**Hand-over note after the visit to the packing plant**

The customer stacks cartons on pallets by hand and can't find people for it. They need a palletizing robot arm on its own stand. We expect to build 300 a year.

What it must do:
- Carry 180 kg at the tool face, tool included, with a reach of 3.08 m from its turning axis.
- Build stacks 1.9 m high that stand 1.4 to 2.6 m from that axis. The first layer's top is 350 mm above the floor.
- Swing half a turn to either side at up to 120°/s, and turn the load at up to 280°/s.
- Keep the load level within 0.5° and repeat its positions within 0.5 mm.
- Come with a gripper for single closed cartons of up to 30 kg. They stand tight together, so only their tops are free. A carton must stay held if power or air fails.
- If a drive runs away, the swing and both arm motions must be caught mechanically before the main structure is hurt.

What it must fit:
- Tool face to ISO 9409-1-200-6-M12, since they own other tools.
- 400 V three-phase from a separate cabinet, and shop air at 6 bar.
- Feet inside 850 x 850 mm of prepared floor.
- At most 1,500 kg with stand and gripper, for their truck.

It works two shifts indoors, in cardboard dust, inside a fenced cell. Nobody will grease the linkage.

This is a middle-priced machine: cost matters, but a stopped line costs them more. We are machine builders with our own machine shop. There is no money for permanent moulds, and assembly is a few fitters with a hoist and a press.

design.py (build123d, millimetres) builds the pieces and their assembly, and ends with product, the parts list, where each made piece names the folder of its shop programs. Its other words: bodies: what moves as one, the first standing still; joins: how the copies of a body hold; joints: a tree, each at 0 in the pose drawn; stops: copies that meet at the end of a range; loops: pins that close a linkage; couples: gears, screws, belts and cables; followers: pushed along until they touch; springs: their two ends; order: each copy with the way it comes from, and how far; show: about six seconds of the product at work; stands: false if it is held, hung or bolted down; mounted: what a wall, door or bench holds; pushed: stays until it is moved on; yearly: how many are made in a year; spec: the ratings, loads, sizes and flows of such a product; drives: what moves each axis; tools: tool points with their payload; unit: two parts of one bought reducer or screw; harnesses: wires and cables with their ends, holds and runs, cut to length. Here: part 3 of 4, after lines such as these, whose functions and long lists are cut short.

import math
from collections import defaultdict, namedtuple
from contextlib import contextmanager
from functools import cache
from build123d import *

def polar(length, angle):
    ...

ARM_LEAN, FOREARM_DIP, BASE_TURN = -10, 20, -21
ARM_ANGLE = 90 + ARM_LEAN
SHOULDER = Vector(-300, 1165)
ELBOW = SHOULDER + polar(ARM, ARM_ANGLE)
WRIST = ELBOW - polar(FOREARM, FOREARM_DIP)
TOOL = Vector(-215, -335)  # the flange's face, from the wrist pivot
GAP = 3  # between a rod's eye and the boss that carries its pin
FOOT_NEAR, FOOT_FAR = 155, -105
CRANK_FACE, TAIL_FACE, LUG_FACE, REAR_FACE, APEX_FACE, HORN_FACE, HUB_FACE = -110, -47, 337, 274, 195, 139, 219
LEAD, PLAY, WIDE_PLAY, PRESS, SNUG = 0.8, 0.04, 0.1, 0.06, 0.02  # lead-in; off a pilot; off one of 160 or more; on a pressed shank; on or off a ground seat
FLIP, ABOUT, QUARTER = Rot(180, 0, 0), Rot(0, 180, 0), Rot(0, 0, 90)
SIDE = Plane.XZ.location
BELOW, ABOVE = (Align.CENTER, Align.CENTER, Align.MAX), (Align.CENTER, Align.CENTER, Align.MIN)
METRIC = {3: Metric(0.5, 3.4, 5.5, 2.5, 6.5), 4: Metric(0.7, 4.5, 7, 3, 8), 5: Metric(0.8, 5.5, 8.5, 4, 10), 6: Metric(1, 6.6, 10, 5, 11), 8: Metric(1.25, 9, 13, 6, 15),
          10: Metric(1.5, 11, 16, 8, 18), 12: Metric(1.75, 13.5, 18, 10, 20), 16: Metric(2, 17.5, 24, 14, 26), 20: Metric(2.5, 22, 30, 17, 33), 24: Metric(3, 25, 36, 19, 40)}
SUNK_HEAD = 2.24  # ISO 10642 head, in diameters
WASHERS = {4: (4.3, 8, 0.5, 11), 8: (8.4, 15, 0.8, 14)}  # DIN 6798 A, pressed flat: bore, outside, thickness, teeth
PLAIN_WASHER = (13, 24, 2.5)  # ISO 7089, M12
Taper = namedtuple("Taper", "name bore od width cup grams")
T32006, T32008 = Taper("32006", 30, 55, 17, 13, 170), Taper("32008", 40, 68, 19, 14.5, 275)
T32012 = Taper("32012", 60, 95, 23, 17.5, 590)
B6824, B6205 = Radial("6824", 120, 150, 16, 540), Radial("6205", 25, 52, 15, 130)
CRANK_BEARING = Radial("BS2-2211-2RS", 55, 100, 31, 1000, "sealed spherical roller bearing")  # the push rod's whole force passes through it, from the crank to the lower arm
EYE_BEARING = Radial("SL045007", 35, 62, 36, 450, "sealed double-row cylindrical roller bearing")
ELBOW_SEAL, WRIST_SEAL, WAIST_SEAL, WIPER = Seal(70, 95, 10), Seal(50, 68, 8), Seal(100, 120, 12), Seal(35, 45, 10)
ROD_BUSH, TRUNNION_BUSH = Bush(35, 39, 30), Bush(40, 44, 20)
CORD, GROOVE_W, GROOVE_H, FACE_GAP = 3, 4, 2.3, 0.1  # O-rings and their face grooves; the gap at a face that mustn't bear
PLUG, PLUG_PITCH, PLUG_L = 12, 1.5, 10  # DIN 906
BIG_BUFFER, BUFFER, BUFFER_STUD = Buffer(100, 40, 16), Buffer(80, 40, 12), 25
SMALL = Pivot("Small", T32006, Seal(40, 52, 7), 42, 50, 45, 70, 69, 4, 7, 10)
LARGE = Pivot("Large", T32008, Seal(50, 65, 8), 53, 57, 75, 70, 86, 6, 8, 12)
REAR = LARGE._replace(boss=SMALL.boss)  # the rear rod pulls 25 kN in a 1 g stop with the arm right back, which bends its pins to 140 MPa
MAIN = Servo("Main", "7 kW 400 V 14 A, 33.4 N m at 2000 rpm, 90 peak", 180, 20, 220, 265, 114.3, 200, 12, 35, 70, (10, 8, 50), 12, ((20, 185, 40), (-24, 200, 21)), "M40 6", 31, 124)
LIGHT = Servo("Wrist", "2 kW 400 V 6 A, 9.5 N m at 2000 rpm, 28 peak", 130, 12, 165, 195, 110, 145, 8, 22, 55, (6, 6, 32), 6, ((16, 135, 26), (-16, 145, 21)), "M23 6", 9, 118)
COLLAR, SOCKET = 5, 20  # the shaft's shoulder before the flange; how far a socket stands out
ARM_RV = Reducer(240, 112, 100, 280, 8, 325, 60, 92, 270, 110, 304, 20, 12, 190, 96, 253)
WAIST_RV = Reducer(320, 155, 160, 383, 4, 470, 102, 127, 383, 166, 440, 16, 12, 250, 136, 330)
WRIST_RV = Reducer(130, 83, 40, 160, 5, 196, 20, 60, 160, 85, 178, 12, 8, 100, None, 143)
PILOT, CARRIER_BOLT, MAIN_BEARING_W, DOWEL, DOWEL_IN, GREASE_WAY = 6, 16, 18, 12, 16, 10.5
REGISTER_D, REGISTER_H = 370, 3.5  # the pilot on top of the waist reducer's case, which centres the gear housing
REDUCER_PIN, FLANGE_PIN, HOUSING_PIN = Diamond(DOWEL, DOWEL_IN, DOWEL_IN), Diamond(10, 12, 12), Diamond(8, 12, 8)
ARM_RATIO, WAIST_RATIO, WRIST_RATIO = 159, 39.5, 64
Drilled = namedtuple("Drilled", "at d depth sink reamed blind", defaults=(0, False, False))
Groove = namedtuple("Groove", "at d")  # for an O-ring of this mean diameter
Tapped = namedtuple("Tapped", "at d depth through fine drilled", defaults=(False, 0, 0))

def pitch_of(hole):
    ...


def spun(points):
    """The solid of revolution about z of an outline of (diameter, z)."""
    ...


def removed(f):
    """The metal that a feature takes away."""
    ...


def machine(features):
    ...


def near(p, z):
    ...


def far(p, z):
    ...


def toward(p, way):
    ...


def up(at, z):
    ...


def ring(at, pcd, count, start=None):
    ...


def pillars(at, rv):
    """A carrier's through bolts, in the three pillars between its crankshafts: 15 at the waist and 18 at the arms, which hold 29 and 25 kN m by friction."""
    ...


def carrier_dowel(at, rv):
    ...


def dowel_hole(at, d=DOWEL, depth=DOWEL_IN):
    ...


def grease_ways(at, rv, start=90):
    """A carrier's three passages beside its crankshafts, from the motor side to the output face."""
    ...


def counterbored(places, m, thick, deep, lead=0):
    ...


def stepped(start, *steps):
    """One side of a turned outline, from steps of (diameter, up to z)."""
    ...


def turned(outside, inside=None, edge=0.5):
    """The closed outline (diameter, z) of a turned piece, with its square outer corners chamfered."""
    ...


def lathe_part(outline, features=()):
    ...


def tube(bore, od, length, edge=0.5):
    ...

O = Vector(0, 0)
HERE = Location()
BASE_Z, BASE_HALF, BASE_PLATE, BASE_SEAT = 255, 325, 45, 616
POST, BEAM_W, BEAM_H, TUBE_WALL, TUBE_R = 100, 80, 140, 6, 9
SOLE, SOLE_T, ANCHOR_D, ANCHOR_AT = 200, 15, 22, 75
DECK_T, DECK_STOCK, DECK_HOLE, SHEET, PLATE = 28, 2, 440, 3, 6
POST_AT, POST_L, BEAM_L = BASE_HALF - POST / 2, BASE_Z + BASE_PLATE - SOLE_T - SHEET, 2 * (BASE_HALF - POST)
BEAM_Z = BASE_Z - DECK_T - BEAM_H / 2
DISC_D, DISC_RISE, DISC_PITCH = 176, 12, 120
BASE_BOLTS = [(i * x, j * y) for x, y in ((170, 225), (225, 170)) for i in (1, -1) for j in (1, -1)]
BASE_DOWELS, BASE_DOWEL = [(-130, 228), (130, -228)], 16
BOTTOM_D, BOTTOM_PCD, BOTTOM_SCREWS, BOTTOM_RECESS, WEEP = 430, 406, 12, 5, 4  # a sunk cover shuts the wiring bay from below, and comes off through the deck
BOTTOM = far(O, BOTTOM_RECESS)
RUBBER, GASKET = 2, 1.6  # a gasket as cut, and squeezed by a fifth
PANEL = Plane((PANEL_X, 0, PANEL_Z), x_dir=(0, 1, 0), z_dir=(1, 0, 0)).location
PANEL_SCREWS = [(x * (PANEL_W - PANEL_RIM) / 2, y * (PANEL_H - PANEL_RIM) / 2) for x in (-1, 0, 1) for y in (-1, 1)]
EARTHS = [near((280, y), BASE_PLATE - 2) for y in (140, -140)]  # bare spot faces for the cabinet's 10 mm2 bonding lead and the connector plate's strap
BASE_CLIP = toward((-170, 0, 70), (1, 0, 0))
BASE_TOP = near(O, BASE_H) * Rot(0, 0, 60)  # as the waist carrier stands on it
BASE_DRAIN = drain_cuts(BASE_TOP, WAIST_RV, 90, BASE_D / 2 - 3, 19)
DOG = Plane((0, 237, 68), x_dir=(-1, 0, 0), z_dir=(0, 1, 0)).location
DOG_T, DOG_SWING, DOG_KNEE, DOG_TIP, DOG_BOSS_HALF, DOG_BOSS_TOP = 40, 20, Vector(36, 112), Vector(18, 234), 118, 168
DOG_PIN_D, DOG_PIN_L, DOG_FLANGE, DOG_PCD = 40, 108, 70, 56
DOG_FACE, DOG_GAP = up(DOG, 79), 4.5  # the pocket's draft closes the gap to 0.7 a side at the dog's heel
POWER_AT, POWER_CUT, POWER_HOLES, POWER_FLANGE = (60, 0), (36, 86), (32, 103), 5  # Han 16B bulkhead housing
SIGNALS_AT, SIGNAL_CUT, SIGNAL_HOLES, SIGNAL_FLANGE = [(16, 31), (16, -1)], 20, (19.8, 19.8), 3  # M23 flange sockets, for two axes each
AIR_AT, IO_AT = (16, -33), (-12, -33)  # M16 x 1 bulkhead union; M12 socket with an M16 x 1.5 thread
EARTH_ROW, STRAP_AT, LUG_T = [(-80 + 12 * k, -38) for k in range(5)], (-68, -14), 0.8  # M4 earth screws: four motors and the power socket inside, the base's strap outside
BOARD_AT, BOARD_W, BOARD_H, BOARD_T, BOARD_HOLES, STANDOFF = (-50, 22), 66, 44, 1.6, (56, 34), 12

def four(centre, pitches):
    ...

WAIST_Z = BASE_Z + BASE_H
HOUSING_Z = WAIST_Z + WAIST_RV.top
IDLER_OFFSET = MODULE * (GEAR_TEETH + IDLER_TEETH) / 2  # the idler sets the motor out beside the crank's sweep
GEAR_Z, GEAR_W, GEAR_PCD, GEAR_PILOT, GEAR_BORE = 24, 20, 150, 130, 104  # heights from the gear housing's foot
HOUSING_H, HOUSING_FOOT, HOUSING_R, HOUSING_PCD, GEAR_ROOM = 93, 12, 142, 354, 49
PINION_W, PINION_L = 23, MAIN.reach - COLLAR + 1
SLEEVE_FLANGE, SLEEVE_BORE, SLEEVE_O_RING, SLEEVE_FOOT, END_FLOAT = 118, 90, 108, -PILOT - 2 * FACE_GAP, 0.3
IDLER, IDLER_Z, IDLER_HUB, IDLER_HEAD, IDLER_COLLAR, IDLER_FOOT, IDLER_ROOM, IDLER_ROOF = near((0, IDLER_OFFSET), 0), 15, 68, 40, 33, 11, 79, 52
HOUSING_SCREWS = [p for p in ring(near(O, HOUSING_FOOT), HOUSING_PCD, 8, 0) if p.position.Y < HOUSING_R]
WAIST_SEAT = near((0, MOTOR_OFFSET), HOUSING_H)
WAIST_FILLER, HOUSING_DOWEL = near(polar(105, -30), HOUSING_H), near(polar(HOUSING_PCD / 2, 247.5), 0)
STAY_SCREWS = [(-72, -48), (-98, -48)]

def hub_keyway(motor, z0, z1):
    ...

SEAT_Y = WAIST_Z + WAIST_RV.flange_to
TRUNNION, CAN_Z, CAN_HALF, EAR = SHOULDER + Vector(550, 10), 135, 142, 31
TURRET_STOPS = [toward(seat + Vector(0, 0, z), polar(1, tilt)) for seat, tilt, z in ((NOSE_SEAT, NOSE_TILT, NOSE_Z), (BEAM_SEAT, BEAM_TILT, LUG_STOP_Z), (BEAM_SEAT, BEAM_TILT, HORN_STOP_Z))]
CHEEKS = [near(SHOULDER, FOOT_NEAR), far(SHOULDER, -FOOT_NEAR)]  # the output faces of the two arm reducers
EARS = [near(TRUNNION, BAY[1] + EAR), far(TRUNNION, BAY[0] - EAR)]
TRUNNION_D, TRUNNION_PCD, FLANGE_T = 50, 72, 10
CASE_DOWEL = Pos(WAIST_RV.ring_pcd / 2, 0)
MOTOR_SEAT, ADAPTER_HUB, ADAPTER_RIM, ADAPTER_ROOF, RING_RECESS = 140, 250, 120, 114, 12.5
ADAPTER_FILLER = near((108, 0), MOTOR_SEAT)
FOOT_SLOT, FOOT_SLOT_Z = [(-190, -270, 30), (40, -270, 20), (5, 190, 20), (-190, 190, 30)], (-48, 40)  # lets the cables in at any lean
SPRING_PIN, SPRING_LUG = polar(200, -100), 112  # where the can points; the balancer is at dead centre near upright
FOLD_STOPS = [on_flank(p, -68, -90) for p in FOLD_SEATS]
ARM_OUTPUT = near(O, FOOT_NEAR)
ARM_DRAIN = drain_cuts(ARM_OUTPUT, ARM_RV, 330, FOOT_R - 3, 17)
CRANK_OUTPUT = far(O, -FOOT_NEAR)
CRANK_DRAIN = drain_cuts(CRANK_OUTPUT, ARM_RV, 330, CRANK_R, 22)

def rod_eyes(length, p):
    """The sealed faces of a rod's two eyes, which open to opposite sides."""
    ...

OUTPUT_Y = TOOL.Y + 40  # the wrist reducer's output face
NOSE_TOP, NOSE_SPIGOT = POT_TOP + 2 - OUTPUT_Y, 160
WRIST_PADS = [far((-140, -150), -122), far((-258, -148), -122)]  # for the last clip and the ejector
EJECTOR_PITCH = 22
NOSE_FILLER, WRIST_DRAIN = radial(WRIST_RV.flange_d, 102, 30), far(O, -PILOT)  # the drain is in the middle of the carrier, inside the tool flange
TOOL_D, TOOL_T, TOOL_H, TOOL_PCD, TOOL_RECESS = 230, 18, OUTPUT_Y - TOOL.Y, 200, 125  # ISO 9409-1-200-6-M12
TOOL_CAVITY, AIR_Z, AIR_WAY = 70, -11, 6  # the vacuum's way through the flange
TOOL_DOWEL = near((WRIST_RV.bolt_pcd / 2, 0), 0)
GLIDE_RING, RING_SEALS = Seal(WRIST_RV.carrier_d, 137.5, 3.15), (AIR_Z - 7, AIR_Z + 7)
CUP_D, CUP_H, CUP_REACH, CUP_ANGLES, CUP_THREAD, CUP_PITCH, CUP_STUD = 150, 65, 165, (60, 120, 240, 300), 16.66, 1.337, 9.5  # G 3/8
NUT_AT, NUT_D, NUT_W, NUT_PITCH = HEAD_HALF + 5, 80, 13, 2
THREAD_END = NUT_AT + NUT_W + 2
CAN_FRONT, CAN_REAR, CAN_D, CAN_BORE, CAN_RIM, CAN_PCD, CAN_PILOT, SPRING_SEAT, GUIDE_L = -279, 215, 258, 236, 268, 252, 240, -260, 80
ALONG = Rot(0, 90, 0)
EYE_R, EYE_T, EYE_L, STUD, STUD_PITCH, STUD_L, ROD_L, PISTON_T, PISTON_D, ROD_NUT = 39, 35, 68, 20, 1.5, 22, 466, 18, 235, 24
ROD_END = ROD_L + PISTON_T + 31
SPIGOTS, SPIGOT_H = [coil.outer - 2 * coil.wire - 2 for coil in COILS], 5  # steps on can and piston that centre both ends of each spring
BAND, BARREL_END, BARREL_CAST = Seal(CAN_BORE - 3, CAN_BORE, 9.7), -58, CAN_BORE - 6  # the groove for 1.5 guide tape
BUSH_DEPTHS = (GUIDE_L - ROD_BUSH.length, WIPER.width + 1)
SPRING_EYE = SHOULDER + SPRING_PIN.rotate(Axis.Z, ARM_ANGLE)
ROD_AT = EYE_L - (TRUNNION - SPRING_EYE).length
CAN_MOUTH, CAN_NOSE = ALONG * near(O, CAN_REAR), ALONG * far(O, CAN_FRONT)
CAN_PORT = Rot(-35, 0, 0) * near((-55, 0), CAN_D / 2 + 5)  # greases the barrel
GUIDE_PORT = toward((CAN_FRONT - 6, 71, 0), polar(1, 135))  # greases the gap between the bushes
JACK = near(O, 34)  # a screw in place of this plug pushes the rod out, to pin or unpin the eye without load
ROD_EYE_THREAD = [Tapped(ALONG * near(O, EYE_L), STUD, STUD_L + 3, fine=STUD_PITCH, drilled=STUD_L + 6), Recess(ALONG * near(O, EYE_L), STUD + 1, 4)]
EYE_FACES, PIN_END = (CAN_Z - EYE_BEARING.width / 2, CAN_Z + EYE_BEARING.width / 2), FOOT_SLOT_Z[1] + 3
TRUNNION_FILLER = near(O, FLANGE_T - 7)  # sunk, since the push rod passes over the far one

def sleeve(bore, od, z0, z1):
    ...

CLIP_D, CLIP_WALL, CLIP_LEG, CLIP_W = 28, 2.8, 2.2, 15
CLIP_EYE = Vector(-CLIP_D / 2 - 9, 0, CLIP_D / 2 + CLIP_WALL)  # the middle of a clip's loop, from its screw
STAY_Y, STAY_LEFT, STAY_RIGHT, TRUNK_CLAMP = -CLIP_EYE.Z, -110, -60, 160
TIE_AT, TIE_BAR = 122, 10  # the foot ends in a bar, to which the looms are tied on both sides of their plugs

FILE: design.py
STAY = [(STAY_LEFT, 2 * PLATE), (STAY_RIGHT, 2 * PLATE), (STAY_RIGHT, 110), (-12, TRUNK_CLAMP - 10), (-12, TRUNK_CLAMP + 10), (-100, TRUNK_CLAMP + 10), (-122, 192), (-150, 192), (-150, 165), (STAY_LEFT, 110)]
STAY_FOOT = [(STAY_LEFT, -70), (STAY_RIGHT - 24, -96), (STAY_RIGHT - 24, TIE_BAR - TIE_AT),
             *[(i * (TIE_AT + TIE_BAR), j * TIE_BAR - TIE_AT) for i, j in ((-1, 1), (-1, -1), (1, -1), (1, 1))], (STAY_RIGHT, TIE_BAR - TIE_AT)]
STAY_CLIPS = [toward((x, STAY_Y, z), (0, 1, 0)) for x, z in ((CLIP_EYE.X, TRUNK_CLAMP), (-137, 178))]
STAY_CUTS = [Tapped(at, 6, PLATE, True) for at in STAY_CLIPS]


def make_cable_stay():
    bend = STAY_Y - 2 * PLATE
    with BuildPart() as part:
        with BuildSketch(Plane.XZ.offset(-STAY_Y)):
            Polygon(*STAY, align=None)
        extrude(amount=PLATE)
        with BuildSketch():
            Polygon(*STAY_FOOT, (STAY_RIGHT, bend), (STAY_LEFT, bend), align=None)
            with Locations(*STAY_SCREWS):
                Circle(METRIC[6].clear / 2, mode=Mode.SUBTRACT)
        foot = extrude(amount=PLATE)
        revolve(foot.faces().sort_by(Axis.Y)[-1], Axis((0, bend, 2 * PLATE), (1, 0, 0)), 90)
        machine(STAY_CUTS)
    return part.part


# ---------------------------------------------------------------- bought parts
def hexagon(across, z0, z1):
    return Solid.extrude(Face(Wire.make_polygon([polar(across / math.sqrt(3), 60 * k) + Vector(0, 0, z0) for k in range(6)])), (0, 0, z1 - z0))


def make_cap_screw(m, length):
    return lathe_part(turned(stepped(-length, (m, 0), (METRIC[m].head, m)))) - hexagon(METRIC[m].key, m / 2, m)


def make_countersunk_screw(m, length):
    head = SUNK_HEAD * m
    return lathe_part([(0, -length), (m, -length), (m, (m - head) / 2), (head, 0), (0, 0)]) - hexagon({4: 2.5, 6: 4, 10: 6, 12: 8}[m], -0.4 * m, 0)


def make_rod_nut():
    return hexagon(METRIC[ROD_NUT].head, 0, 21.5) + spun([(0, 21), (33.8, 21), (33.8, 26.5), (29, 28.7), (0, 28.7)]) - Solid.make_cylinder(ROD_NUT / 2, 29)


def make_elbow_nut():
    with BuildPart() as part:
        add(lathe_part(tube(T32012.bore, NUT_D, NUT_W, 1)))
        with PolarLocations(NUT_D / 2, 4):
            Box(6, 7, NUT_W, align=ABOVE, mode=Mode.SUBTRACT)
    return part.part


def make_plain_washer():
    bore, od, thick = PLAIN_WASHER
    return sleeve(bore, od, 0, thick)


def make_washer(m):
    bore, od, thick, teeth = WASHERS[m]
    with BuildPart() as part:
        with BuildSketch():
            Circle(od / 2)
            Circle(bore / 2, mode=Mode.SUBTRACT)
            with PolarLocations(od / 2, teeth):
                Rectangle((od - bore) / 2, 0.3, mode=Mode.SUBTRACT)
        extrude(amount=thick)
    return part.part


def make_dowel(d, length):
    return lathe_part(turned(stepped(0, (d, length)), edge=d / 10))


def make_diamond_pin(pin):
    """A p6 shank under z = 0, and a head that is relieved to two lands, on x."""
    lands = [(pin.d / 2, -pin.land / 2), (pin.d / 2, pin.land / 2), (0, pin.d / 3)]
    with BuildPart() as part:
        add(lathe_part(turned(stepped(-pin.shank, (pin.d + SNUG, -0.5)) + stepped(0, (pin.d - WIDE_PLAY, pin.head)), edge=pin.d / 10)))
        with BuildSketch():
            Circle(pin.d)
            Polygon(*lands, *[(-x, -y) for x, y in lands], align=None, mode=Mode.SUBTRACT)
        extrude(amount=pin.head, mode=Mode.SUBTRACT)
    return part.part


def make_o_ring(bore):
    return Solid.make_torus((bore + CORD) / 2, CORD / 2)


def raceway(b, z):
    small = b.bore + 0.68 * (b.od - b.bore)
    return small + (b.od - 3.6 - small) * z / b.cup


def make_cup(b):
    return lathe_part([(b.od - 1, 0), (b.od, 0.5), (b.od, b.cup), (raceway(b, b.cup), b.cup), (raceway(b, 0), 0)])


def make_cone(b):
    """The inner ring, with its caged rollers as one body."""
    rib_d = b.bore + 0.4 * (b.od - b.bore)
    return lathe_part([(b.bore, 0), (b.bore + 6, 0), (raceway(b, 1.5) - 0.06, 1.5), (raceway(b, b.cup) - 0.06, b.cup), (rib_d, b.width - 2), (rib_d, b.width), (b.bore + 1, b.width), (b.bore, b.width - 0.5)])


def make_outer_ring(b):
    return lathe_part(tube((b.bore + b.od) / 2 + 0.06, b.od, b.width))


def make_inner_ring(b):
    return lathe_part(tube(b.bore, (b.bore + b.od) / 2, b.width))


def make_seal(s):
    return lathe_part([(s.bore + 3, 0), (s.od - 1, 0), (s.od, 0.5), (s.od, s.width), (s.od - 3, s.width), (s.od - 3, 2), (s.bore + 5, 2), (s.bore + 5, s.width - 0.5),
                       (s.bore + 3, s.width - 0.5), (s.bore - 0.2, 0.7 * s.width)])


def make_glide_ring():
    return sleeve(GLIDE_RING.bore - 0.2, GLIDE_RING.od + 0.8, 0.2 - GLIDE_RING.width / 2, GLIDE_RING.width / 2 - 0.2)


def make_rod_wiper():
    bore, od, height = WIPER
    return lathe_part([(bore + 2, 0), (od - 1, 0), (od, 0.5), (od, 7), (bore + 4, 7), (bore + 1, height), (bore - 0.3, height), (bore + 2, 5)])


def make_guide_band():
    return sleeve(BAND.bore, BAND.od - WIDE_PLAY, 0.1 - BAND.width / 2, BAND.width / 2 - 0.1)


def make_bush(b):
    return lathe_part(tube(*b))


def key_seat(motor):
    return Plane((motor.shaft / 2 - 0.6 * motor.key[1], 0, 4 + motor.key[2] / 2 - motor.reach), x_dir=(0, 0, 1), z_dir=(1, 0, 0)).location


def make_key(motor):
    with BuildPart() as part:
        with BuildSketch():
            SlotOverall(motor.key[2], motor.key[0])
        extrude(amount=motor.key[1])
    return part.part


def sockets(motor):
    """Mouths of the power and the encoder socket."""
    return [toward((x, -motor.frame / 2 - SOCKET, z), (0, -1, 0)) for x, z, _ in motor.sockets]


def motor_bays(motor):
    """Diameters of the stator's bay, the rotor and the encoder's bay."""
    return round(0.84 * motor.frame), round(0.53 * motor.frame), round(0.55 * motor.frame)


def make_motor_housing(motor):
    bay, _, encoder = motor_bays(motor)
    holes = ring(near(O, motor.flange), motor.pcd, 4)
    with BuildPart() as part:
        with BuildSketch():
            Rectangle(motor.frame, motor.frame)
            Circle(0.64 * motor.frame, mode=Mode.INTERSECT)
        extrude(amount=motor.flange)
        with BuildSketch(Plane.XY.offset(motor.flange)):
            Rectangle(motor.frame - 4, motor.frame - 4)
            flats = motor.pcd - METRIC[motor.screw].recess - 4
            Rectangle(flats, flats, rotation=45, mode=Mode.INTERSECT)
        extrude(amount=motor.body - motor.flange)
        Cylinder(0.45 * motor.frame, motor.length, align=ABOVE)
        fillet(part.edges().sort_by(Axis.Z)[-1], 22)
        Cylinder((motor.pilot - PLAY) / 2, 3, align=BELOW)
        for mouth, (*_, d) in zip(sockets(motor), motor.sockets):
            with Locations(mouth):
                Cylinder(d / 2, SOCKET + 7, align=BELOW)
        add(spun([(0, -3), *stepped(-3, (motor.shaft + 10.1, 3), (2 * motor.shaft + 15, 22), (bay, motor.body - 6), (encoder, motor.length - 6)), (0, motor.length - 6)]), mode=Mode.SUBTRACT)
        machine([Drilled(p, METRIC[motor.screw].clear, motor.flange) for p in holes])
    return part.part


def make_motor_stator(motor):
    bay, rotor, _ = motor_bays(motor)
    return sleeve(rotor + 1.2, bay, 22, motor.body - 50)

def make_motor_brake(motor):
    front, rear = motor.body - 44, motor.body - 6
    return lathe_part(turned(stepped(front, (motor_bays(motor)[0], rear)), stepped(front, (52, front + 15), (25.4, rear))))


def make_motor_front_bearing(motor):
    return sleeve(motor.shaft + 10 + PLAY, 2 * motor.shaft + 15, 3, 22)


def make_motor_rear_bearing(motor):
    return sleeve(25 + PLAY, 52, motor.body - 44, motor.body - 29)


def make_motor_encoder(motor):
    return sleeve(25.4, motor_bays(motor)[2], motor.body - 2, motor.length - 6)


def shaft_thread(motor):
    return [Tapped(far(O, -motor.reach), motor.end_screw, 30)]


def make_motor_rotor(motor):
    steps = stepped(-motor.reach, (motor.shaft - SNUG, -COLLAR), (motor.shaft + 10, 28), (motor_bays(motor)[1], motor.body - 56), (25, motor.length - 12))
    return lathe_part(turned(steps), shaft_thread(motor)) - key_seat(motor) * make_key(motor)


def case_threads(rv):
    return [Tapped(up(p, rv.top - HOUSING_FOOT), 8, 16) for p in HOUSING_SCREWS] if rv is WAIST_RV else []


def main_bearings(rv):
    """Bore and outside diameter of a reducer's two angular-contact bearings, and the heights at which they start."""
    return rv.carrier_d - 16, rv.carrier_d + 10, (rv.case_from + 10, rv.carrier - 10 - MAIN_BEARING_W)


def make_reducer_bearing(rv):
    bore, od, _ = main_bearings(rv)
    return lathe_part(tube(bore + PLAY, od, MAIN_BEARING_W))


def make_reducer_case(rv):
    _, seat, heights = main_bearings(rv)
    bore, groove = rv.carrier_d + 0.2, rv.o_ring + CORD
    spigot = [(rv.spigot_d - WIDE_PLAY, rv.top)]
    holes = [Drilled(p, METRIC[rv.ring_screw].clear, rv.flange_to - rv.flange_from) for p in ring(near(O, rv.flange_to), rv.ring_pcd, rv.ring_count)]
    if rv is WAIST_RV:
        spigot = [(rv.spigot_d - WIDE_PLAY, rv.top - REGISTER_H - 0.5), (REGISTER_D - WIDE_PLAY, rv.top)]
        holes += [dowel_hole(up(CASE_DOWEL, rv.flange_to)), dowel_hole(up(HOUSING_DOWEL, rv.top), HOUSING_PIN.d, HOUSING_PIN.shank)]
    if rv is WRIST_RV:
        holes += [Drilled(p, 6, 22) for p in ring(far(O, rv.flange_from), rv.flange_d, 2 * rv.ring_count)]  # flutes
    outside = stepped(rv.case_from, (rv.case_d - WIDE_PLAY, rv.flange_from), (rv.flange_d, rv.flange_to), *spigot)
    inside = stepped(rv.case_from, *[s for z in heights for s in ((bore, z), (seat, z + MAIN_BEARING_W))], (bore, rv.top))
    return lathe_part(turned(outside, inside, 1), holes + case_threads(rv)) - sleeve(groove - GROOVE_W, groove + GROOVE_W, rv.top - GROOVE_H, rv.top)


TOOL_THREADS = [*[Tapped(p, 10, 22) for p in ring(far(O, 0), WRIST_RV.bolt_pcd, 6)], Tapped(WRIST_DRAIN, PLUG, PLUG_L + 4, fine=PLUG_PITCH, drilled=WRIST_RV.carrier)]
ARM_GEAR, WRIST_GEAR = (40, 45, 56, 66), (24, 60, 36, 125)  # input gears: diameter and start of the teeth, then of the hub
WAIST_BEARING_Z, GEAR_FACE = 104, WAIST_RV.top + GEAR_Z
GEAR_THREADS = [Tapped(p, 8, 17) for p in ring(near(O, GEAR_FACE), GEAR_PCD, 6)]


def make_reducer_carrier(rv):
    journal, _, (low, high) = main_bearings(rv)
    outside = stepped(-PILOT, (rv.pilot_d - PLAY, 0), (rv.carrier_d, low), (journal, high + MAIN_BEARING_W), (rv.carrier_d, rv.carrier))
    if rv is WRIST_RV:
        return lathe_part(turned(outside, stepped(-PILOT, (0, WRIST_GEAR[1] - 3), (WRIST_GEAR[0] + 1, rv.carrier)), 1), [*TOOL_THREADS, Drilled(TOOL_DOWEL * FLIP, FLANGE_PIN.d, FLANGE_PIN.shank)])
    if rv is ARM_RV:
        inside = stepped(-PILOT, (0, ARM_GEAR[1] - 5), (ARM_GEAR[0] + 1, ARM_GEAR[3] - 2), (ARM_GEAR[2] + 8, rv.carrier))
    else:
        inside = stepped(-PILOT, (SLEEVE_FLANGE + 0.1, 0), (GEAR_BORE, WAIST_BEARING_Z - 4), (140, WAIST_BEARING_Z), (B6824.od - SNUG, WAIST_BEARING_Z + B6824.width), (172, rv.carrier))
    groove = [Groove(FLIP, SLEEVE_O_RING + CORD)] if rv is WAIST_RV else []
    holes = [dowel_hole(carrier_dowel(HERE, rv) * FLIP), *[Drilled(p, GREASE_WAY, rv.carrier) for p in grease_ways(near(O, rv.carrier), rv)]]
    return lathe_part(turned(outside, inside, 1), groove + holes + counterbored(pillars(near(O, rv.carrier), rv), CARRIER_BOLT, rv.carrier, rv.carrier - rv.seat))


def make_input_gear(motor, sizes, seat):
    teeth, tip, hub, neck = sizes
    end, top, m = seat - motor.reach, seat - COLLAR, METRIC[motor.end_screw]
    gear = lathe_part(turned(stepped(tip, (teeth, neck), (hub, top)), stepped(tip, (m.recess, tip + motor.end_screw + 1), (m.clear, end), (motor.shaft, top))))
    return gear - hub_keyway(motor, end, top)


def make_waist_input_gear():
    shoulder = WAIST_BEARING_Z + B6824.width
    outside = stepped(WAIST_BEARING_Z, (B6824.bore + SNUG, shoulder), (128, shoulder + 4), (170, GEAR_FACE), (GEAR_PILOT - PLAY, GEAR_FACE + 4))
    return lathe_part(turned(outside, stepped(WAIST_BEARING_Z, (GEAR_BORE, GEAR_FACE + 4))), GEAR_THREADS)


def make_buffer(b):
    return lathe_part(turned(stepped(-BUFFER_STUD, (b.stud, 0), (b.d, b.height)), edge=1))


def make_grease_nipple():
    with BuildPart() as part:
        add(QUARTER * hexagon(11, 0, 3))
        add(spun([(0, -5.5), (8.8, -5.5), (10, -4.9), (10, 1), (6, 1), (6, 3), (4.9, 4.4), (4.9, 5.8), (6.5, 6.8), (6.5, 7.9), (3.2, 10.5), (0, 10.5)]))
        machine([Drilled(far(O, -5.5), 2.5, 8.5)])
    return part.part


def make_taper_plug():
    return lathe_part(turned(stepped(-PLUG_L, (PLUG, 0)), edge=LEAD)) - hexagon(6, -5, 0)


def make_standoff(m, across, length, stud):
    return hexagon(across, 0, length) + lathe_part(turned(stepped(-stud, (m, 1)), edge=0.3)) - removed(Drilled(near(O, length), m, stud + 2))


def make_loop_clamp():
    with BuildPart() as part:
        with BuildSketch(Plane.XZ):
            Polygon((CLIP_EYE.X, 0), (7.5, 0), (7.5, CLIP_LEG), (CLIP_EYE.X, CLIP_LEG), align=None)
            with Locations((CLIP_EYE.X, CLIP_EYE.Z)):
                Circle(CLIP_EYE.Z - 0.1)
                Circle(CLIP_D / 2, mode=Mode.SUBTRACT)
        extrude(amount=CLIP_W / 2, both=True)
        Cylinder(3.2, 4 * CLIP_LEG, mode=Mode.SUBTRACT)
    return part.part


POWER_BACK, SIGNAL_BACK, UNION_BACK, IO_BACK = 22, 12, 20, 15
EJECTOR, EJECTOR_END = Vector(84, 56, 24), -15  # its body, and its inlet face from its screws
EJECTOR_IN, EJECTOR_VACUUM = toward((EJECTOR_END, 0, EJECTOR.Z / 2), (-1, 0, 0)), toward((0, -EJECTOR.Y / 2, EJECTOR.Z / 2), (0, -1, 0))
EJECTOR_PLUG = toward((54, EJECTOR.Y / 2 + 12, EJECTOR.Z / 2), (0, 1, 0))
ELBOW_MOUTH = toward((22, 0, 30), (1, 0, 0))


def make_power_socket():
    with BuildPart() as part:
        Box(43, 113, POWER_FLANGE, align=ABOVE)
        Box(43, 93, 28, align=ABOVE)
        Box(POWER_CUT[0] - 2, POWER_CUT[1] - 2, POWER_BACK, align=BELOW)
        with Locations((0, 0, 14)):
            Box(35, 85, 14, align=ABOVE, mode=Mode.SUBTRACT)
        machine([Drilled(near(p, POWER_FLANGE), METRIC[4].clear, POWER_FLANGE) for p in four((0, 0), POWER_HOLES)])
    return part.part


def make_signal_socket():
    with BuildPart() as part:
        Box(26, 26, SIGNAL_FLANGE, align=ABOVE)
        add(spun([(0, -SIGNAL_BACK), *stepped(-SIGNAL_BACK, (SIGNAL_CUT - 0.4, 1), (21, 22)), (18, 22), (18, 10), (0, 10)]))
        machine([Drilled(near(p, SIGNAL_FLANGE), METRIC[3].clear, SIGNAL_FLANGE) for p in four((0, 0), SIGNAL_HOLES)])
    return part.part


def make_air_union():
    return lathe_part(turned(stepped(-UNION_BACK, (14, -8), (16, 20)))) + hexagon(19, 0, 6) - removed(Drilled(near(O, 20), 6, 20 + UNION_BACK))


def make_tool_socket():
    return lathe_part(turned(stepped(-IO_BACK, (13, -8), (16, 1), (12, 16)), stepped(-IO_BACK, (0, 7), (9, 16)))) + hexagon(18, 0, 4)


def make_ejector():
    with BuildPart() as part:
        with Locations((EJECTOR_END, 0)):
            Box(*EJECTOR, align=(Align.MIN, Align.CENTER, Align.MIN))
        fillet(part.edges().filter_by(Axis.Z), 3)
        with Locations(up(EJECTOR_IN, -EJECTOR.X)):
            Cylinder(9, 22, align=BELOW)  # the silencer
        with Locations(EJECTOR_PLUG):
            Cylinder(6, 12, align=BELOW)
        machine([Drilled(EJECTOR_VACUUM, 6, 16), Drilled(EJECTOR_IN, 5, 16),
                 *[Drilled(p, METRIC[4].clear, EJECTOR.Z) for p in ring(near(O, EJECTOR.Z), EJECTOR_PITCH, 2, 45)]])
    return part.part


def make_air_elbow():
    with BuildPart() as part:
        add(lathe_part(turned(stepped(-6.5, (10, 0), (13.5, 38)))))
        add(hexagon(14, 0, 5))
        with Locations(ELBOW_MOUTH):
            Cylinder(6.5, 22, align=BELOW)
        machine([Drilled(far(O, -6.5), AIR_WAY, 36.5), Drilled(ELBOW_MOUTH, 7, 26)])
    return part.part


def make_cup_fitting():
    return lathe_part(turned(stepped(-16, (52, -6), (CUP_THREAD, CUP_STUD)), edge=LEAD)) + hexagon(22, -6, 0) - removed(Drilled(near(O, CUP_STUD), 6, 30))


def make_suction_cup():
    folds = [(60, -6), (60, -16), (140, -30), (140, -33), (108, -47), (CUP_D, -CUP_H)]
    return lathe_part(folds + [(d - 8, z) for d, z in folds[::-1]])


# ---------------------------------------------------------------- parts list
ORANGE, DARK, BLACKENED = "#e8501e paint", "#141c20 paint", "blackened steel"
IRON, ALLOY, MILD, C45, TOUGH, GEAR_STEEL, WROUGHT = "ductile iron", "aluminium A356", "mild steel S235", "steel C45", "alloy steel 42CrMo4", "case-hardening steel 16MnCr5", "aluminium 6061-T6"
PIECES = {}


def made(material, finish, *names):
    PIECES.update({name: {"folder": name.lower().replace(" ", "_"), "material": material, "finish": finish} for name in names})


def bought(name, sold_as, material=None, finish=None, grams=None, threads=None, flexible=False):
    PIECES[name] = {k: v for k, v in dict(bought=sold_as, material=material, finish=finish, grams=grams, threads=threads, flexible=flexible).items() if v}
    return name


def male(d, pitch, z0, z1):
    return [{"male": True, "d": d, "pitch": pitch, "from": [0, 0, z0], "to": [0, 0, z1]}]


def female(features):
    return [{"male": False, "d": f.d, "pitch": pitch_of(f), "from": f.at.position, "to": up(f.at, -f.depth).position} for f in features if isinstance(f, Tapped)]


made(MILD, DARK, "Pedestal sole", "Pedestal post", "Pedestal beam", "Post cap", "Pedestal deck")
made(MILD, "#b52a35 paint", "Round plate")
made(IRON, ORANGE, "Base", "Turret", "Lower arm", "Crank", "Push rod", "Forearm", "Bracket", "Rear rod", "Top rod", "Balancer can")
made(ALLOY, ORANGE, "Gear housing", "Wrist housing")
made(WROUGHT, ORANGE, "Wrist nose", "Balancer cover", "Small cap", "Large cap")
made(C45, ORANGE, "Motor adapter")
made(TOUGH, ORANGE, "Small pin", "Large pin", "Rear pin", "Elbow shaft", "Wrist shaft", "Elbow sleeve", "Trunnion pin", "Dog pin")
made(TOUGH, BLACKENED, "Balancer pin", "Wrist sleeve", "Small collar", "Large collar")
made(C45, "ground steel", "Small setting ring", "Large setting ring", "Elbow setting tube", "Wrist setting tube", "Bracket setting tube", "Idler shaft")
made("structural steel S355", ORANGE, "Stop dog")
made(C45, BLACKENED, "Crank journal", "Small spacer", "Large spacer", "Small keeper", "Large keeper", "Balancer piston", "Balancer eye", "Balancer collar", "Cable sleeve")
made(C45, "nickel", "Tool flange")
made(WROUGHT, "#12382f paint", "Swivel ring")
made(WROUGHT, "anodised aluminium", "Gripper plate", "Gripper lid", "Centring ring")
made(TOUGH, "chrome", "Balancer rod")
made(GEAR_STEEL, "ground steel", "Centre gear", "Idler gear", "Waist pinion")
made("spring steel", BLACKENED, "Outer spring", "Middle spring", "Inner spring")
made(MILD, DARK, "Cable stay")
made(MILD, "zinc steel", "Connector plate")  # unpainted, so that the sockets' shells and the earth lugs bond to it
made(MILD, "zinc steel", "Bottom cover")
made("rubber NBR", "black rubber", "Plate gasket", "Bottom gasket")
made("FR4", "green", "Encoder board")
ROD_THREADS = male(STUD, STUD_PITCH, -STUD_L, -3) + male(ROD_NUT, METRIC[ROD_NUT].pitch, ROD_END, ROD_L + PISTON_T - 4)
PIECES["Balancer rod"]["threads"], PIECES["Balancer eye"]["threads"] = ROD_THREADS, female(ROD_EYE_THREAD)
PIECES["Elbow shaft"]["threads"] = NUT_THREAD = male(T32012.bore, NUT_PITCH, -THREAD_END, 4 - NUT_AT)

for b in (T32006, T32008, T32012):
    for part, share in (("Cup", 0.33), ("Cone", 0.67)):
        bought(f"{part} {b.name}", f"taper roller bearing {b.name}, {b.bore} x {b.od} x {b.width}", "bearing steel 100Cr6", "ground steel", round(share * b.grams))
for b in (CRANK_BEARING, B6824, B6205, EYE_BEARING):
    for part in ("Outer ring", "Inner ring"):
        bought(f"{part} {b.name}", f"{b.kind} {b.name}, {b.bore} x {b.od} x {b.width}", "bearing steel 100Cr6", "ground steel", b.grams / 2)
for s in (SMALL.seal, LARGE.seal, ELBOW_SEAL, WRIST_SEAL, WAIST_SEAL):
    bought(f"Seal {s.bore}x{s.od}", f"rotary shaft seal {s.bore} x {s.od} x {s.width}, type A, nbr", "rubber NBR", "black rubber", round(s.od * s.width / 18))
for name, b in (("Rod bush", ROD_BUSH), ("Trunnion bush", TRUNNION_BUSH)):
    bought(name, f"wrapped composite bush {b.bore} x {b.od} x {b.length}", "mild steel strip with sintered bronze and a POM lining with grease pockets", "tin-plated steel", round(b.bore * b.length / 20))
MOTOR_PARTS = (("housing", 0.2, "black paint"), ("stator", 0.38, "copper"), ("rotor", 0.25, "ground steel"), ("front bearing", 0.015, "ground steel"),
               ("rear bearing", 0.005, "ground steel"), ("brake", 0.13, "zinc steel"), ("encoder", 0.02, "green plastic"))  # with their shares of the mass
for m in (MAIN, LIGHT):
    for part, share, finish in MOTOR_PARTS:
        bought(f"{m.size} motor {part}", f"AC servo motor {m.rating}, 3000 rpm at most, frame {m.frame}, with 24 V spring brake, PTC thermal protector and 17-bit multi-turn absolute encoder", "steel", finish,
               round(1000 * share * m.kg), female(shaft_thread(m)) if part == "rotor" else None)
    bought(f"{m.size} motor key", "parallel key DIN6885 A {} x {} x {}, steel C45".format(*m.key), C45, "bright steel", round(math.prod(m.key) * 0.0075))
for joint, sold_as, kg, threads in (("Waist", f"hollow cycloidal reducer, RV-C type, {WAIST_RATIO}:1, 4200 N m", (45, 60, 6, 1.5), (case_threads(WAIST_RV), [], GEAR_THREADS, [])),
                                    ("Arm", f"cycloidal reducer, RV-500N class, {ARM_RATIO}:1, 4900 N m", (15, 33, 1, 1), ([], [], [], [])),
                                    ("Wrist", f"cycloidal reducer, RV-100N class, {WRIST_RATIO}:1, 1000 N m", (5, 6, 0.5, 0.5), ([], TOOL_THREADS, [], []))):
    for part, finish, weight, tapped in zip(("case", "carrier", "input gear", "bearing"), (ORANGE, *["ground steel"] * 3), kg, threads):
        bought(f"{joint} reducer {part}", sold_as + ", with main bearings and output seal", "steel", finish, 1000 * weight, female(tapped))
bought("Rod nut", f"ISO7040 M{ROD_NUT}")
bought("Elbow nut", "shaft lock nut KMK 12, M60x2, with its own locking screw", "steel", ORANGE, 200, female([Tapped(near(O, NUT_W), T32012.bore, NUT_W, fine=NUT_PITCH)]))
bought("Washer M12", "ISO7089 M12")
bought("Rod wiper", "metal-cased rod wiper {} x {} x 7/{}, polyurethane lip".format(*WIPER), "polyurethane rubber", "black rubber", 14)
bought("Guide band", f"piston guide tape {BAND.width} x 1.5, bronze-filled PTFE, cut from the roll for a {BAND.od} bore", "PTFE", "brown plastic", 32, flexible=True)
for b in (BIG_BUFFER, BUFFER):
    bought(f"Buffer {b.d}", f"polyurethane buffer {b.d} x {b.height} M{b.stud}, 90 Shore A, stud {BUFFER_STUD} mm", "polyurethane rubber", "#d8601e rubber", round(0.055 * b.d ** 2), male(b.stud, METRIC[b.stud].pitch, 0, -BUFFER_STUD))
bought("Glide ring", "rotary glide ring {} x {} x {}, carbon-filled PTFE on an NBR energiser".format(*GLIDE_RING), "rubber NBR with a PTFE face", "black rubber", 8)
bought("Grease nipple", "grease nipple M10x1, DIN 71412 A, straight", "zinc steel", "zinc steel", 6, male(10, 1, 0, -5.5))
bought("Taper plug", f"taper screw plug DIN906 M{PLUG}x{PLUG_PITCH}, steel, hexagon socket 6", MILD, "zinc steel", 7, male(PLUG, PLUG_PITCH, 0, -PLUG_L))
CLIP_POST, BOARD_POST = (6, 13, 60, 10), (3, 5.5, STANDOFF, 5)
for name, (m, across, length, stud), grams in (("Clip post", CLIP_POST, 68), ("Board standoff", BOARD_POST, 3)):
    bought(name, f"male-female hexagon standoff M{m} x {length} + {stud}, {across} across flats, steel", "steel", "zinc steel", grams,
           male(m, METRIC[m].pitch, 0, -stud) + female([Tapped(near(O, length), m, stud + 2)]))
bought("Conduit clip", f"cushioned loop clamp for {CLIP_D} mm, long foot, steel band {CLIP_W} wide, M6", "zinc steel", "zinc steel", 20)
bought("Power socket", "heavy-duty modular panel socket, size 16B, 830 V 40 A: four crimp modules of 3 x 40 A and 4 x 10 A in a frame with leading earth contact", "aluminium", "grey paint", 430)
bought("Signal socket", "M23 flange socket, 17 pins, screened, 125 V 7 A", "brass", "nickel", 45)
bought("Tool socket", "M12 panel socket, 5 pins, A-coded, screened, M16x1.5, 60 V 4 A", "brass", "nickel", 18, male(16, 1.5, 0, -8))
bought("Air union", "push-in bulkhead union M16x1, 8 mm tube, 10 bar", "brass", "nickel", 35, male(16, 1, 0, -8))
bought("Ejector", "compact vacuum ejector, 2 mm nozzle, 6 bar, -85 kPa, with silencer, non-return valve, normally open supply valve, blow-off valve and vacuum switch, 24 V 3 W", "aluminium", "aluminium", 240)
bought("Air elbow", "long push-in swivel elbow M10x1, 8 mm tube, vacuum to 10 bar", "brass", "nickel", 32, male(10, 1, 0, -6.5))
SUCKER = f"bellows suction cup {CUP_D} mm, 1.5 folds, NBR, with G3/8 male fitting, 600 N"
bought("Cup fitting", SUCKER, "aluminium", "aluminium", 65, male(CUP_THREAD, CUP_PITCH, 0, CUP_STUD))
bought("Suction cup", SUCKER, "rubber NBR", "black rubber", 130)

# ---------------------------------------------------------------- order of assembly
# Screws and the balancer rod's stud go in with threadlocker, and reducer output faces, carrier bolts and grease plugs with sealant; neither is listed as a join
# Seals, bushes and dowels are drawn at their nominal sizes, and have their press from the oversize that they are sold with
# All cap screws are class 12.9: in iron and steel, M16 at 319 N m and M12 at 128 N m. The countersunk screws of the keepers are 10.9: M12 at 90 N m, M10 at 50 N m.
# In or on aluminium, M12 at 60 N m (the waist motor's, 25 deep: 40 MPa of thread shear; the gripper's, on washers: 90 MPa), M8 at 16 N m, M6 at 7 N m and M4 at 2 N m.
PLACES, BODIES, JOINS, STEPS = defaultdict(list), defaultdict(list), [], [[]]
UP, DOWN, NEAR_SIDE = Vector(0, 0, 1), Vector(0, 0, -1), Vector(0, -1, 0)


def axis(at):
    return at.z_axis.direction


def place(name, link, at):
    PLACES[name].append(at)
    BODIES[link].append(f"{name}-{len(PLACES[name])}")
    return BODIES[link][-1]


def step(names, way):
    """One step of the order. way leads from the place outward: one move, or a list of moves."""
    how = {} if way is None else {"path": way} if isinstance(way, list) else {"from": way.normalized(), "travel": round(way.length)}
    STEPS[-1].append({"put": names, **how})


def fit(name, link, places, way=None, **joins):
    """Puts copies of a piece on a link; a number as way counts along their z. Gives the first copy's name."""
    places = places if isinstance(places, list) else [places]
    names = [place(name, link, at) for at in places]
    step(names, axis(places[0]) * way if isinstance(way, int) else way)
    JOINS.extend([copy, other, kind] for kind, others in joins.items() for other in others for copy in names)
    return names[0]


@contextmanager
def aside(name, way):
    STEPS.append([])
    yield
    steps = STEPS.pop()
    STEPS[-1].append({"group": name, "steps": steps})
    step(["@" + name], way)


SCREW_FINISH = {"Cap screw M8x140": "yellow zinc steel",  # the others named are painted with the robot
                **dict.fromkeys(("Cap screw M12x70", "Cap screw M6x16", "Countersunk screw M4x12", "Countersunk screw M4x16", "Countersunk screw M6x16", "Countersunk screw M6x20"), ORANGE)}


def screws(m, length, link, places, sunk=False, singly=False, onward=()):
    """onward: the further moves that lead one screw out into the open."""
    name = f"{'Countersunk' if sunk else 'Cap'} screw M{m}x{length}"
    bought(name, f"{'ISO10642' if sunk else 'ISO4762'} M{m}x{length}", finish=SCREW_FINISH.get(name))
    return [fit(name, link, at, length + 10) for at in places] if singly else fit(name, link, places, [axis(places) * (length + 10), *onward] if onward else length + 10)


def dowels(d, length, link, places, way, tight_in):
    fit(bought(f"Dowel {d}x{length}", f"ISO2338 {d}x{length}"), link, places, way, press=[tight_in])


def diamond_pin(pin, link, at, tight_in, about=HERE):
    """Presses a pin into the face at `at`, with its lands along the circle round `about`."""
    sold_as = f"diamond locating pin, shank {pin.d} p6 x {pin.shank}, relieved head {pin.d - WIDE_PLAY} x {pin.head}, hardened and ground steel"
    name = bought(f"Diamond pin {pin.d}", sold_as, "steel", "ground steel", round(pin.d ** 2 * (pin.shank + pin.head) / 200))
    fit(name, link, Plane(at.position, x_dir=axis(at).cross(at.position - about.position), z_dir=axis(at)).location, 40, press=[tight_in])


def o_ring(bore, link, face, way=30):
    """Lays an O-ring in the groove of a face."""
    fit(bought(f"O-ring {bore}x{CORD}", f"ORING {bore}x{CORD}"), link, up(face, CORD / 2 - GROOVE_H), way)


def seal(s, link, housing, at, way):
    fit(f"Seal {s.bore}x{s.od}", link, at, way, press=[housing])


def bearing(b, housing, link, shaft_link, at, way):
    """Puts a bearing on `link`, pressed into the housing if one is named, and gives the name of its inner ring."""
    rings = [place(f"{part} {b.name}", on, at) for part, on in zip(("Cup", "Cone") if isinstance(b, Taper) else ("Outer ring", "Inner ring"), (link, shaft_link))]
    step(rings, axis(at) * way)
    if housing:
        JOINS.append([rings[0], housing, "press"])
    return rings[1]


def fill_eye(p, rod, link, pin_link, at):
    bearing(p.bearing, rod, link, pin_link, up(at, p.middle) * FLIP, -80)
    fit(f"{p.size} spacer", link, up(at, p.middle), 80)
    fit(f"{p.size} setting ring", pin_link, up(at, p.middle), 80)
    bearing(p.bearing, rod, link, pin_link, up(at, p.middle + p.spacer), 80)
    seal(p.seal, link, rod, up(at, 0.5), -70)
    fit(f"{p.size} collar", pin_link, up(at, -GAP), -30)


def keeper(p, link, at):
    fit(f"{p.size} keeper", link, at, 30)
    screws(p.keeper_screw, int(2.5 * p.keeper_screw), link, up(at, p.keeper), sunk=True)


def close_eye(p, link, pin_link, at, way=None):
    keeper(p, pin_link, up(at, p.outer))
    fit(f"{p.size} cap", link, at, [axis(at) * 25, way] if way else 30)
    seats = ring(up(at, p.eye + p.lid), p.cap_pcd, 4)
    for places in seats if way else [seats]:
        screws(p.cap_screw, 16, link, places, sunk=True, onward=[way] if way else ())


def hang_rod(name, p, at, length, carriers, way):
    """Fills both eyes of a rod, swings it in between its two links and pins it."""
    link, eyes = name.lower(), [at * eye for eye in rod_eyes(length, p)]
    with aside(link, way):
        rod = fit(name, link, at)
        for eye, on in zip(eyes, carriers):
            fill_eye(p, rod, link, on, eye)
    for eye, on in zip(eyes, carriers):
        fit("Rear pin" if p is REAR else f"{p.size} pin", on, eye, -(p.boss + p.outer + 45))
        close_eye(p, link, on, eye, UP * 200 if on == "turret" else None)


def hub_bearings(b, s, between, housing, link, shaft_link, at, cup, half):
    for face in (at * FLIP, at):
        if face is at:
            fit(between, shaft_link, up(at, -cup), 2 * half + 40)
        bearing(b, housing, link, shaft_link, up(face, cup), 130)
        seal(s, link, housing, up(face, half - 0.5) * FLIP, -100)


def servo(name, motor, link, at, way, gear, screw_length):
    """Keys the gear to a motor on the bench, and bolts the motor on over its O-ring. Gives the name of its last screw."""
    o_ring(motor.o_ring, link, at)
    rotor = name + " rotor"
    with aside(name + " motor", way):
        step([place(f"{motor.size} motor {part}", rotor if part == "rotor" else link, at) for part, *_ in MOTOR_PARTS], None)
        fit(f"{motor.size} motor key", rotor, at * key_seat(motor), 20)
        if gear:
            piece, sizes, seat, length = gear
            fit(piece, rotor, up(at, -seat), -100)
            screws(motor.end_screw, length, rotor, up(at, sizes[1] + motor.end_screw + 1 - seat) * FLIP)
        else:
            fit("Waist pinion", rotor, up(at, -COLLAR - PINION_L), -100)
            keeper(LARGE, rotor, up(at, -COLLAR - PINION_L) * FLIP)
    return screws(motor.screw, screw_length, link, ring(up(at, motor.flange), motor.pcd, 4), singly=True)[-1]


def reducer(size, rv, case, carrier, way):
    """Puts a reducer in; its case and its carrier are each a link and a place."""
    bearings = [place(f"{size} reducer bearing", case[0], up(case[1], z)) for z in main_bearings(rv)[2]]
    step([place(f"{size} reducer case", *case), place(f"{size} reducer carrier", *carrier), *bearings], way)


def clip(link, at, along, post=False, screw_length=12, onward=()):
    """Closes a clip round a loom that has been laid, so that it runs `along`, and screws it on at `at`. Gives the harness's hold."""
    at = Plane(up(at, post * CLIP_POST[2]).position, x_dir=along.cross(axis(at)), z_dir=axis(at)).location
    name = fit("Conduit clip", link, at, [axis(at) * 20, *onward])
    return {"by": name, "at": (at * Pos(CLIP_EYE)).position, "along": along, "after": screws(6, screw_length, link, up(at, CLIP_LEG), onward=onward and [axis(at) * 24, *onward])}


def earth_screw(m, length, at, out):
    """A screw and lock washer over a ring lug, whose wire leaves toward `out`. Gives the harness's end."""
    fit(bought(f"Earth lock washer M{m}", f"serrated lock washer DIN 6798 A {WASHERS[m][0]}", "steel", "zinc steel", m * m / 100), "frame", up(at, LUG_T), 10)
    return {"on": screws(m, length, "frame", up(at, LUG_T + WASHERS[m][2])), "by": f"ring M{m}", "at": at.position, "out": out, "row": axis(at)}


def side(p, z=0, angle=0):
    return SIDE * near(p, z) * Rot(0, 0, angle)


def heading(angle, length=1):
    return (SIDE * Pos(polar(length, angle))).position


FLOOR = Rot(0, 0, BASE_TURN)
ON_BASE, ON_WAIST, ON_HOUSING = up(FLOOR, BASE_Z), Pos(0, 0, WAIST_Z), Pos(0, 0, HOUSING_Z)
ON_ARM, ON_CRANK, ON_FOREARM, ON_BRACKET, ON_WRIST = side(SHOULDER, 0, ARM_ANGLE), side(SHOULDER, 0, FOREARM_DIP), side(ELBOW, 0, FOREARM_DIP), side(ELBOW), side(WRIST)
ON_CAN = side(TRUNNION, CAN_Z, math.degrees(math.atan2(*tuple(TRUNNION - SPRING_EYE)[1::-1])))
ON_ROD, ON_OUTPUT = ON_CAN * ALONG, Pos(WRIST.X + TOOL.X, 0, WRIST.Y + OUTPUT_Y)
ON_PLATE, ON_STAY = ON_BASE * up(PANEL, GASKET), up(ON_HOUSING, HOUSING_H)
ON_BOARD, ON_EJECTOR, ON_GRIPPER = ON_PLATE * far(BOARD_AT, -STANDOFF), ON_WRIST * WRIST_PADS[1], up(ON_OUTPUT, -TOOL_H - SHEET)
MOTORS = {"waist": ON_HOUSING * WAIST_SEAT * QUARTER, "shoulder": SIDE * up(CHEEKS[0], MOTOR_SEAT),
          "elbow": SIDE * up(CHEEKS[1], MOTOR_SEAT) * Rot(0, 0, -90), "flange": up(ON_OUTPUT, NOSE_TOP) * Rot(0, 0, 180)}

# Pedestal, MAG welded
corners = [FLOOR * Rot(0, 0, 90 * k) for k in range(4)]
for k, corner in enumerate(corners):
    with aside(f"leg {k + 1}", UP * 400 if k else None):
        sole = fit("Pedestal sole", "frame", corner * Pos(POST_AT, POST_AT))
        post = fit("Pedestal post", "frame", corner * Pos(POST_AT, POST_AT, SOLE_T), 50, weld=[sole])
        fit("Post cap", "frame", corner * Pos(POST_AT, POST_AT, SOLE_T + POST_L), 50, weld=[post])
for k, corner in enumerate(corners):
    fit("Pedestal beam", "frame", corner * Pos(0, BASE_HALF - BEAM_W / 2, BEAM_Z) * Rot(0, 0, 180), 300, weld=[f"Pedestal post-{n % 4 + 1}" for n in (k, k + 1)])
deck = fit("Pedestal deck", "frame", up(ON_BASE, -DECK_T), 100, weld=[f"Pedestal beam-{k + 1}" for k in range(4)])
disc = FLOOR * Pos(0, -BASE_HALF, BEAM_Z + DISC_RISE) * SIDE
fit("Round plate", "frame", disc, 30)
screws(6, 12, "frame", ring(up(disc, SHEET), DISC_PITCH, 2, 0))

# Base and waist, built on a trestle so that the base is open from below, and then set on the pedestal
dowels(BASE_DOWEL, 50, "frame", [ON_BASE * near(p, -DECK_T) for p in BASE_DOWELS], 60, deck)
HOLDS, MOTOR_ON = {}, {}

with aside("waist", UP * 200):
    base = fit("Base", "frame", ON_BASE)
    diamond_pin(REDUCER_PIN, "frame", ON_BASE * carrier_dowel(BASE_TOP, WAIST_RV), base)
    fit("Taper plug", "frame", ON_BASE * up(BASE_DRAIN[0].at, -1), 20)
    fit("Stop dog", "dog", ON_BASE * DOG * Rot(0, 0, DOG_SWING), UP * 200)
    fit("Dog pin", "frame", ON_BASE * DOG_FACE, 130)
    screws(6, 16, "frame", ring(ON_BASE * up(DOG_FACE, PLATE), DOG_PCD, 4))
    fit("Cable sleeve", "frame", ON_WAIST, 50)
    o_ring(SLEEVE_O_RING, "frame", ON_WAIST * FLIP, -300)
    with aside("turret", UP * 320):  # the reducer goes into it upside down on the bench
        turret = fit("Turret", "turret", SIDE)
        diamond_pin(REDUCER_PIN, "turret", up(CASE_DOWEL, SEAT_Y) * FLIP, turret)
        with aside("waist reducer", DOWN * 160):  # it stands on the press's table
            reducer("Waist", WAIST_RV, ("turret", ON_WAIST), ("frame", ON_BASE * BASE_TOP), None)
            diamond_pin(HOUSING_PIN, "turret", ON_HOUSING * HOUSING_DOWEL, "Waist reducer case-1")
            # The bearing is pressed on to the gear by its inner ring. Both are then chilled to -20 C, so that the outer ring enters the carrier with no force through the balls.
            with aside("waist input gear", UP * 100):
                input_gear = fit("Waist reducer input gear", "waist gear", ON_WAIST)
                JOINS.append([bearing(B6824, "Waist reducer carrier-1", "frame", "waist gear", up(ON_WAIST, WAIST_BEARING_Z), -50), input_gear, "press"])
        screws(WAIST_RV.ring_screw, 50, "turret", ring(up(ON_WAIST, WAIST_RV.flange_from) * FLIP, WAIST_RV.ring_pcd, WAIST_RV.ring_count), singly=True)
    screws(CARRIER_BOLT, 160, "frame", pillars(up(ON_BASE * BASE_TOP, WAIST_RV.seat), WAIST_RV))
    gear = fit("Centre gear", "waist gear", up(ON_WAIST, GEAR_FACE), 850)
    screws(8, 25, "waist gear", ring(up(ON_WAIST, GEAR_FACE + GEAR_W - 9), GEAR_PCD, 6))
    o_ring(WAIST_RV.o_ring, "turret", ON_HOUSING, 850)
    with aside("gear housing", UP * 850):
        housing = fit("Gear housing", "turret", ON_HOUSING)
        with aside("idler", [NEAR_SIDE * IDLER_OFFSET, DOWN * 80]):
            idler = fit("Idler gear", "idler", ON_HOUSING * IDLER * Rot(0, 0, -90))
            for z in (IDLER_Z + B6205.width, IDLER_Z):
                bearing(B6205, idler, "idler", "turret", ON_HOUSING * up(IDLER, z), -50)
        fit("Idler shaft", "turret", ON_HOUSING * IDLER, 110, press=[housing])
        seal(WAIST_SEAL, "turret", housing, up(ON_HOUSING, GEAR_ROOM + B6824.width + 3 + WAIST_SEAL.width) * FLIP, 100)
        JOINS.append([bearing(B6824, housing, "turret", "waist gear", up(ON_HOUSING, GEAR_ROOM), -100), gear, "press"])
        fit("Grease nipple", "turret", ON_HOUSING * WAIST_FILLER, 20)
    screws(8, 25, "turret", [ON_HOUSING * p for p in HOUSING_SCREWS])
    fit("Cable stay", "turret", ON_STAY, 800)
    screws(6, 16, "turret", [ON_STAY * near(p, PLATE) for p in STAY_SCREWS])
    MOTOR_ON["waist"] = servo("waist", MAIN, "turret", MOTORS["waist"], UP * 800, None, 45)
    HOLDS["base"] = clip("frame", ON_BASE * BASE_CLIP, (FLOOR * Pos(0, -0.98, -0.2)).position, onward=[DOWN * 200])
    HOLDS["trunk"] = clip("turret", ON_STAY * STAY_CLIPS[0], UP, screw_length=8)
    with aside("connector plate", axis(ON_PLATE) * 200):
        fit("Connector plate", "frame", ON_PLATE)
        fit("Plate gasket", "frame", ON_PLATE * FLIP, 50)
        for name, at, holes, flange, m in (("Power socket", POWER_AT, POWER_HOLES, POWER_FLANGE, 4), *[("Signal socket", at, SIGNAL_HOLES, SIGNAL_FLANGE, 3) for at in SIGNALS_AT]):
            fit(name, "frame", ON_PLATE * near(at, PLATE), 50)
            screws(m, 2 * m + 2, "frame", [ON_PLATE * near(p, PLATE + flange) for p in four(at, holes)])
        fit("Air union", "frame", ON_PLATE * near(AIR_AT, PLATE), 50)
        fit("Tool socket", "frame", ON_PLATE * near(IO_AT, PLATE), 50)
        EARTH_ENDS = [earth_screw(4, 10, ON_PLATE * far(p, 0), UP) for p in EARTH_ROW]
        fit("Board standoff", "frame", [ON_PLATE * far(p, 0) for p in four(BOARD_AT, BOARD_HOLES)], 30)
        fit("Encoder board", "frame", ON_BOARD, 30)
        screws(3, 6, "frame", [ON_BOARD * near(p, BOARD_T) for p in four((0, 0), BOARD_HOLES)])
    screws(6, 16, "frame", [ON_PLATE * near(p, PLATE) for p in PANEL_SCREWS])
    STRAP = {"plate": earth_screw(4, 10, ON_PLATE * near(STRAP_AT, PLATE), DOWN), "base": earth_screw(8, 16, ON_BASE * EARTHS[1], (FLOOR * Rot(30, 0, 0)).y_axis.direction)}
    fit("Earth lock washer M8", "frame", ON_BASE * EARTHS[0], 10)
    screws(8, 16, "frame", ON_BASE * up(EARTHS[0], WASHERS[8][2]))
    fit("Bottom gasket", "frame", ON_BASE * up(BOTTOM, GASKET - RUBBER), 30)
    fit("Bottom cover", "frame", ON_BASE * up(BOTTOM, GASKET), 30)
    screws(4, 12, "frame", ring(ON_BASE * up(BOTTOM, GASKET + SHEET), BOTTOM_PCD, BOTTOM_SCREWS), sunk=True)
for p in BASE_BOLTS:
    screws(20, 50, "frame", ON_BASE * near(p, BASE_PLATE - 20), onward=[UP * 20, (FLOOR * Pos(p)).position])
for at in TURRET_STOPS:
    fit(f"Buffer {BIG_BUFFER.d}", "turret", SIDE * at, 40)

# Lower arm, crank and balancer go in together, and hang between the cheeks on the two reducers
with aside("lower arm", UP * 500):
    arm = fit("Lower arm", "arm", ON_ARM)
    fit("Taper plug", "arm", ON_ARM * up(ARM_DRAIN[0].at, -1), 20)
    fit(f"Buffer {BUFFER.d}", "arm", [ON_ARM * at for at in FOLD_STOPS], 40)
    support = bearing(CRANK_BEARING, None, "arm", "crank", up(ON_ARM, FOOT_FAR), -50)
    with aside("crank", NEAR_SIDE * -80):
        crank = fit("Crank", "crank", ON_CRANK)
        fit("Taper plug", "crank", ON_CRANK * up(CRANK_DRAIN[0].at, -1), 20)
        fit("Crank journal", "crank", up(ON_CRANK, CRANK_FACE), 60, press=[crank, support])
    # The balancer is closed in a press against 6.6 kN, which its eye then holds against the can's nose. It is jacked out to be pinned, and is drawn at that length throughout
    with aside("balancer", NEAR_SIDE * 130):
        can = fit("Balancer can", "balancer", ON_CAN)
        for at in (ON_CAN, ON_CAN * FLIP):
            fit("Trunnion bush", "balancer", up(at, CAN_HALF - TRUNNION_BUSH.length), 40, press=[can])
        for depth in BUSH_DEPTHS:
            fit("Rod bush", "balancer", up(ON_ROD, CAN_FRONT + depth), -100, press=[can])
        fit("Rod wiper", "balancer", ON_CAN * up(CAN_NOSE, -WIPER.width), 30, press=[can])
        for at in (CAN_PORT, GUIDE_PORT):
            fit("Grease nipple", "balancer", ON_CAN * at, 20)
        with aside("balancer rod", axis(ON_ROD) * -600):
            eye = fit("Balancer eye", "balancer rod", ON_CAN * Pos(ROD_AT - EYE_L, 0))
            bearing(EYE_BEARING, eye, "balancer rod", "arm", side(SPRING_EYE, EYE_FACES[0]), 50)
            fit("Balancer rod", "balancer rod", up(ON_ROD, ROD_AT), 40)
        SPRINGS = [fit(f"{name} spring", "balancer", up(ON_ROD, SPRING_SEAT + k * SPIGOT_H), 520) for k, name in enumerate(("Outer", "Middle", "Inner"))]
        with aside("piston", axis(ON_ROD) * 100):
            fit("Balancer piston", "balancer rod", up(ON_ROD, ROD_AT + ROD_L))
            STEPS[-1].append({"put": [place("Guide band", "balancer rod", up(ON_ROD, ROD_AT + ROD_L + PISTON_T / 2))], "in_place": "wound"})
        fit("Rod nut", "balancer rod", up(ON_ROD, ROD_AT + ROD_L + PISTON_T), 60)
        fit("Balancer cover", "balancer", up(ON_ROD, CAN_REAR), 50)
        screws(6, 20, "balancer", ring(up(ON_ROD, CAN_REAR + 8), CAN_PCD, 6))
        fit("Balancer pin", "arm", side(SPRING_EYE), 130)
        fit("Balancer collar", "arm", side(SPRING_EYE, SPRING_LUG), -90)
    keeper(LARGE, "arm", side(SPRING_EYE, FOOT_SLOT_Z[1]) * FLIP)
for k, (name, link, cheek, output) in enumerate((("shoulder", "arm", SIDE * CHEEKS[0], ON_ARM * ARM_OUTPUT), ("elbow", "crank", SIDE * CHEEKS[1], ON_CRANK * CRANK_OUTPUT)), 1):
    with aside(name + " reducer", axis(cheek) * 200):
        reducer("Arm", ARM_RV, ("turret", cheek), (link, output), None)
        diamond_pin(REDUCER_PIN, link, carrier_dowel(output, ARM_RV) * FLIP, f"Arm reducer carrier-{k}", output)
    screws(CARRIER_BOLT, 120, link, pillars(up(output, ARM_RV.seat), ARM_RV))
    o_ring(ARM_RV.o_ring, "turret", up(cheek, ARM_RV.top))
    fit("Motor adapter", "turret", cheek, 150)
    screws(ARM_RV.ring_screw, 70, "turret", ring(up(cheek, ADAPTER_RIM - RING_RECESS), ARM_RV.ring_pcd, ARM_RV.ring_count))
    fit("Grease nipple", "turret", cheek * ADAPTER_FILLER, 20)
    MOTOR_ON[name] = servo(name, MAIN, "turret", MOTORS[name], axis(cheek) * 200, ("Arm reducer input gear", ARM_GEAR, MOTOR_SEAT, 40), 35)
for ear in EARS:
    fit("Trunnion pin", "turret", SIDE * ear, 80)
    screws(6, 16, "turret", ring(SIDE * up(ear, FLANGE_T - 6), TRUNNION_PCD, 4))
    fit("Grease nipple", "turret", SIDE * ear * TRUNNION_FILLER, 20)
fit("Taper plug", "balancer", up(ON_ROD, CAN_REAR) * JACK, 20)
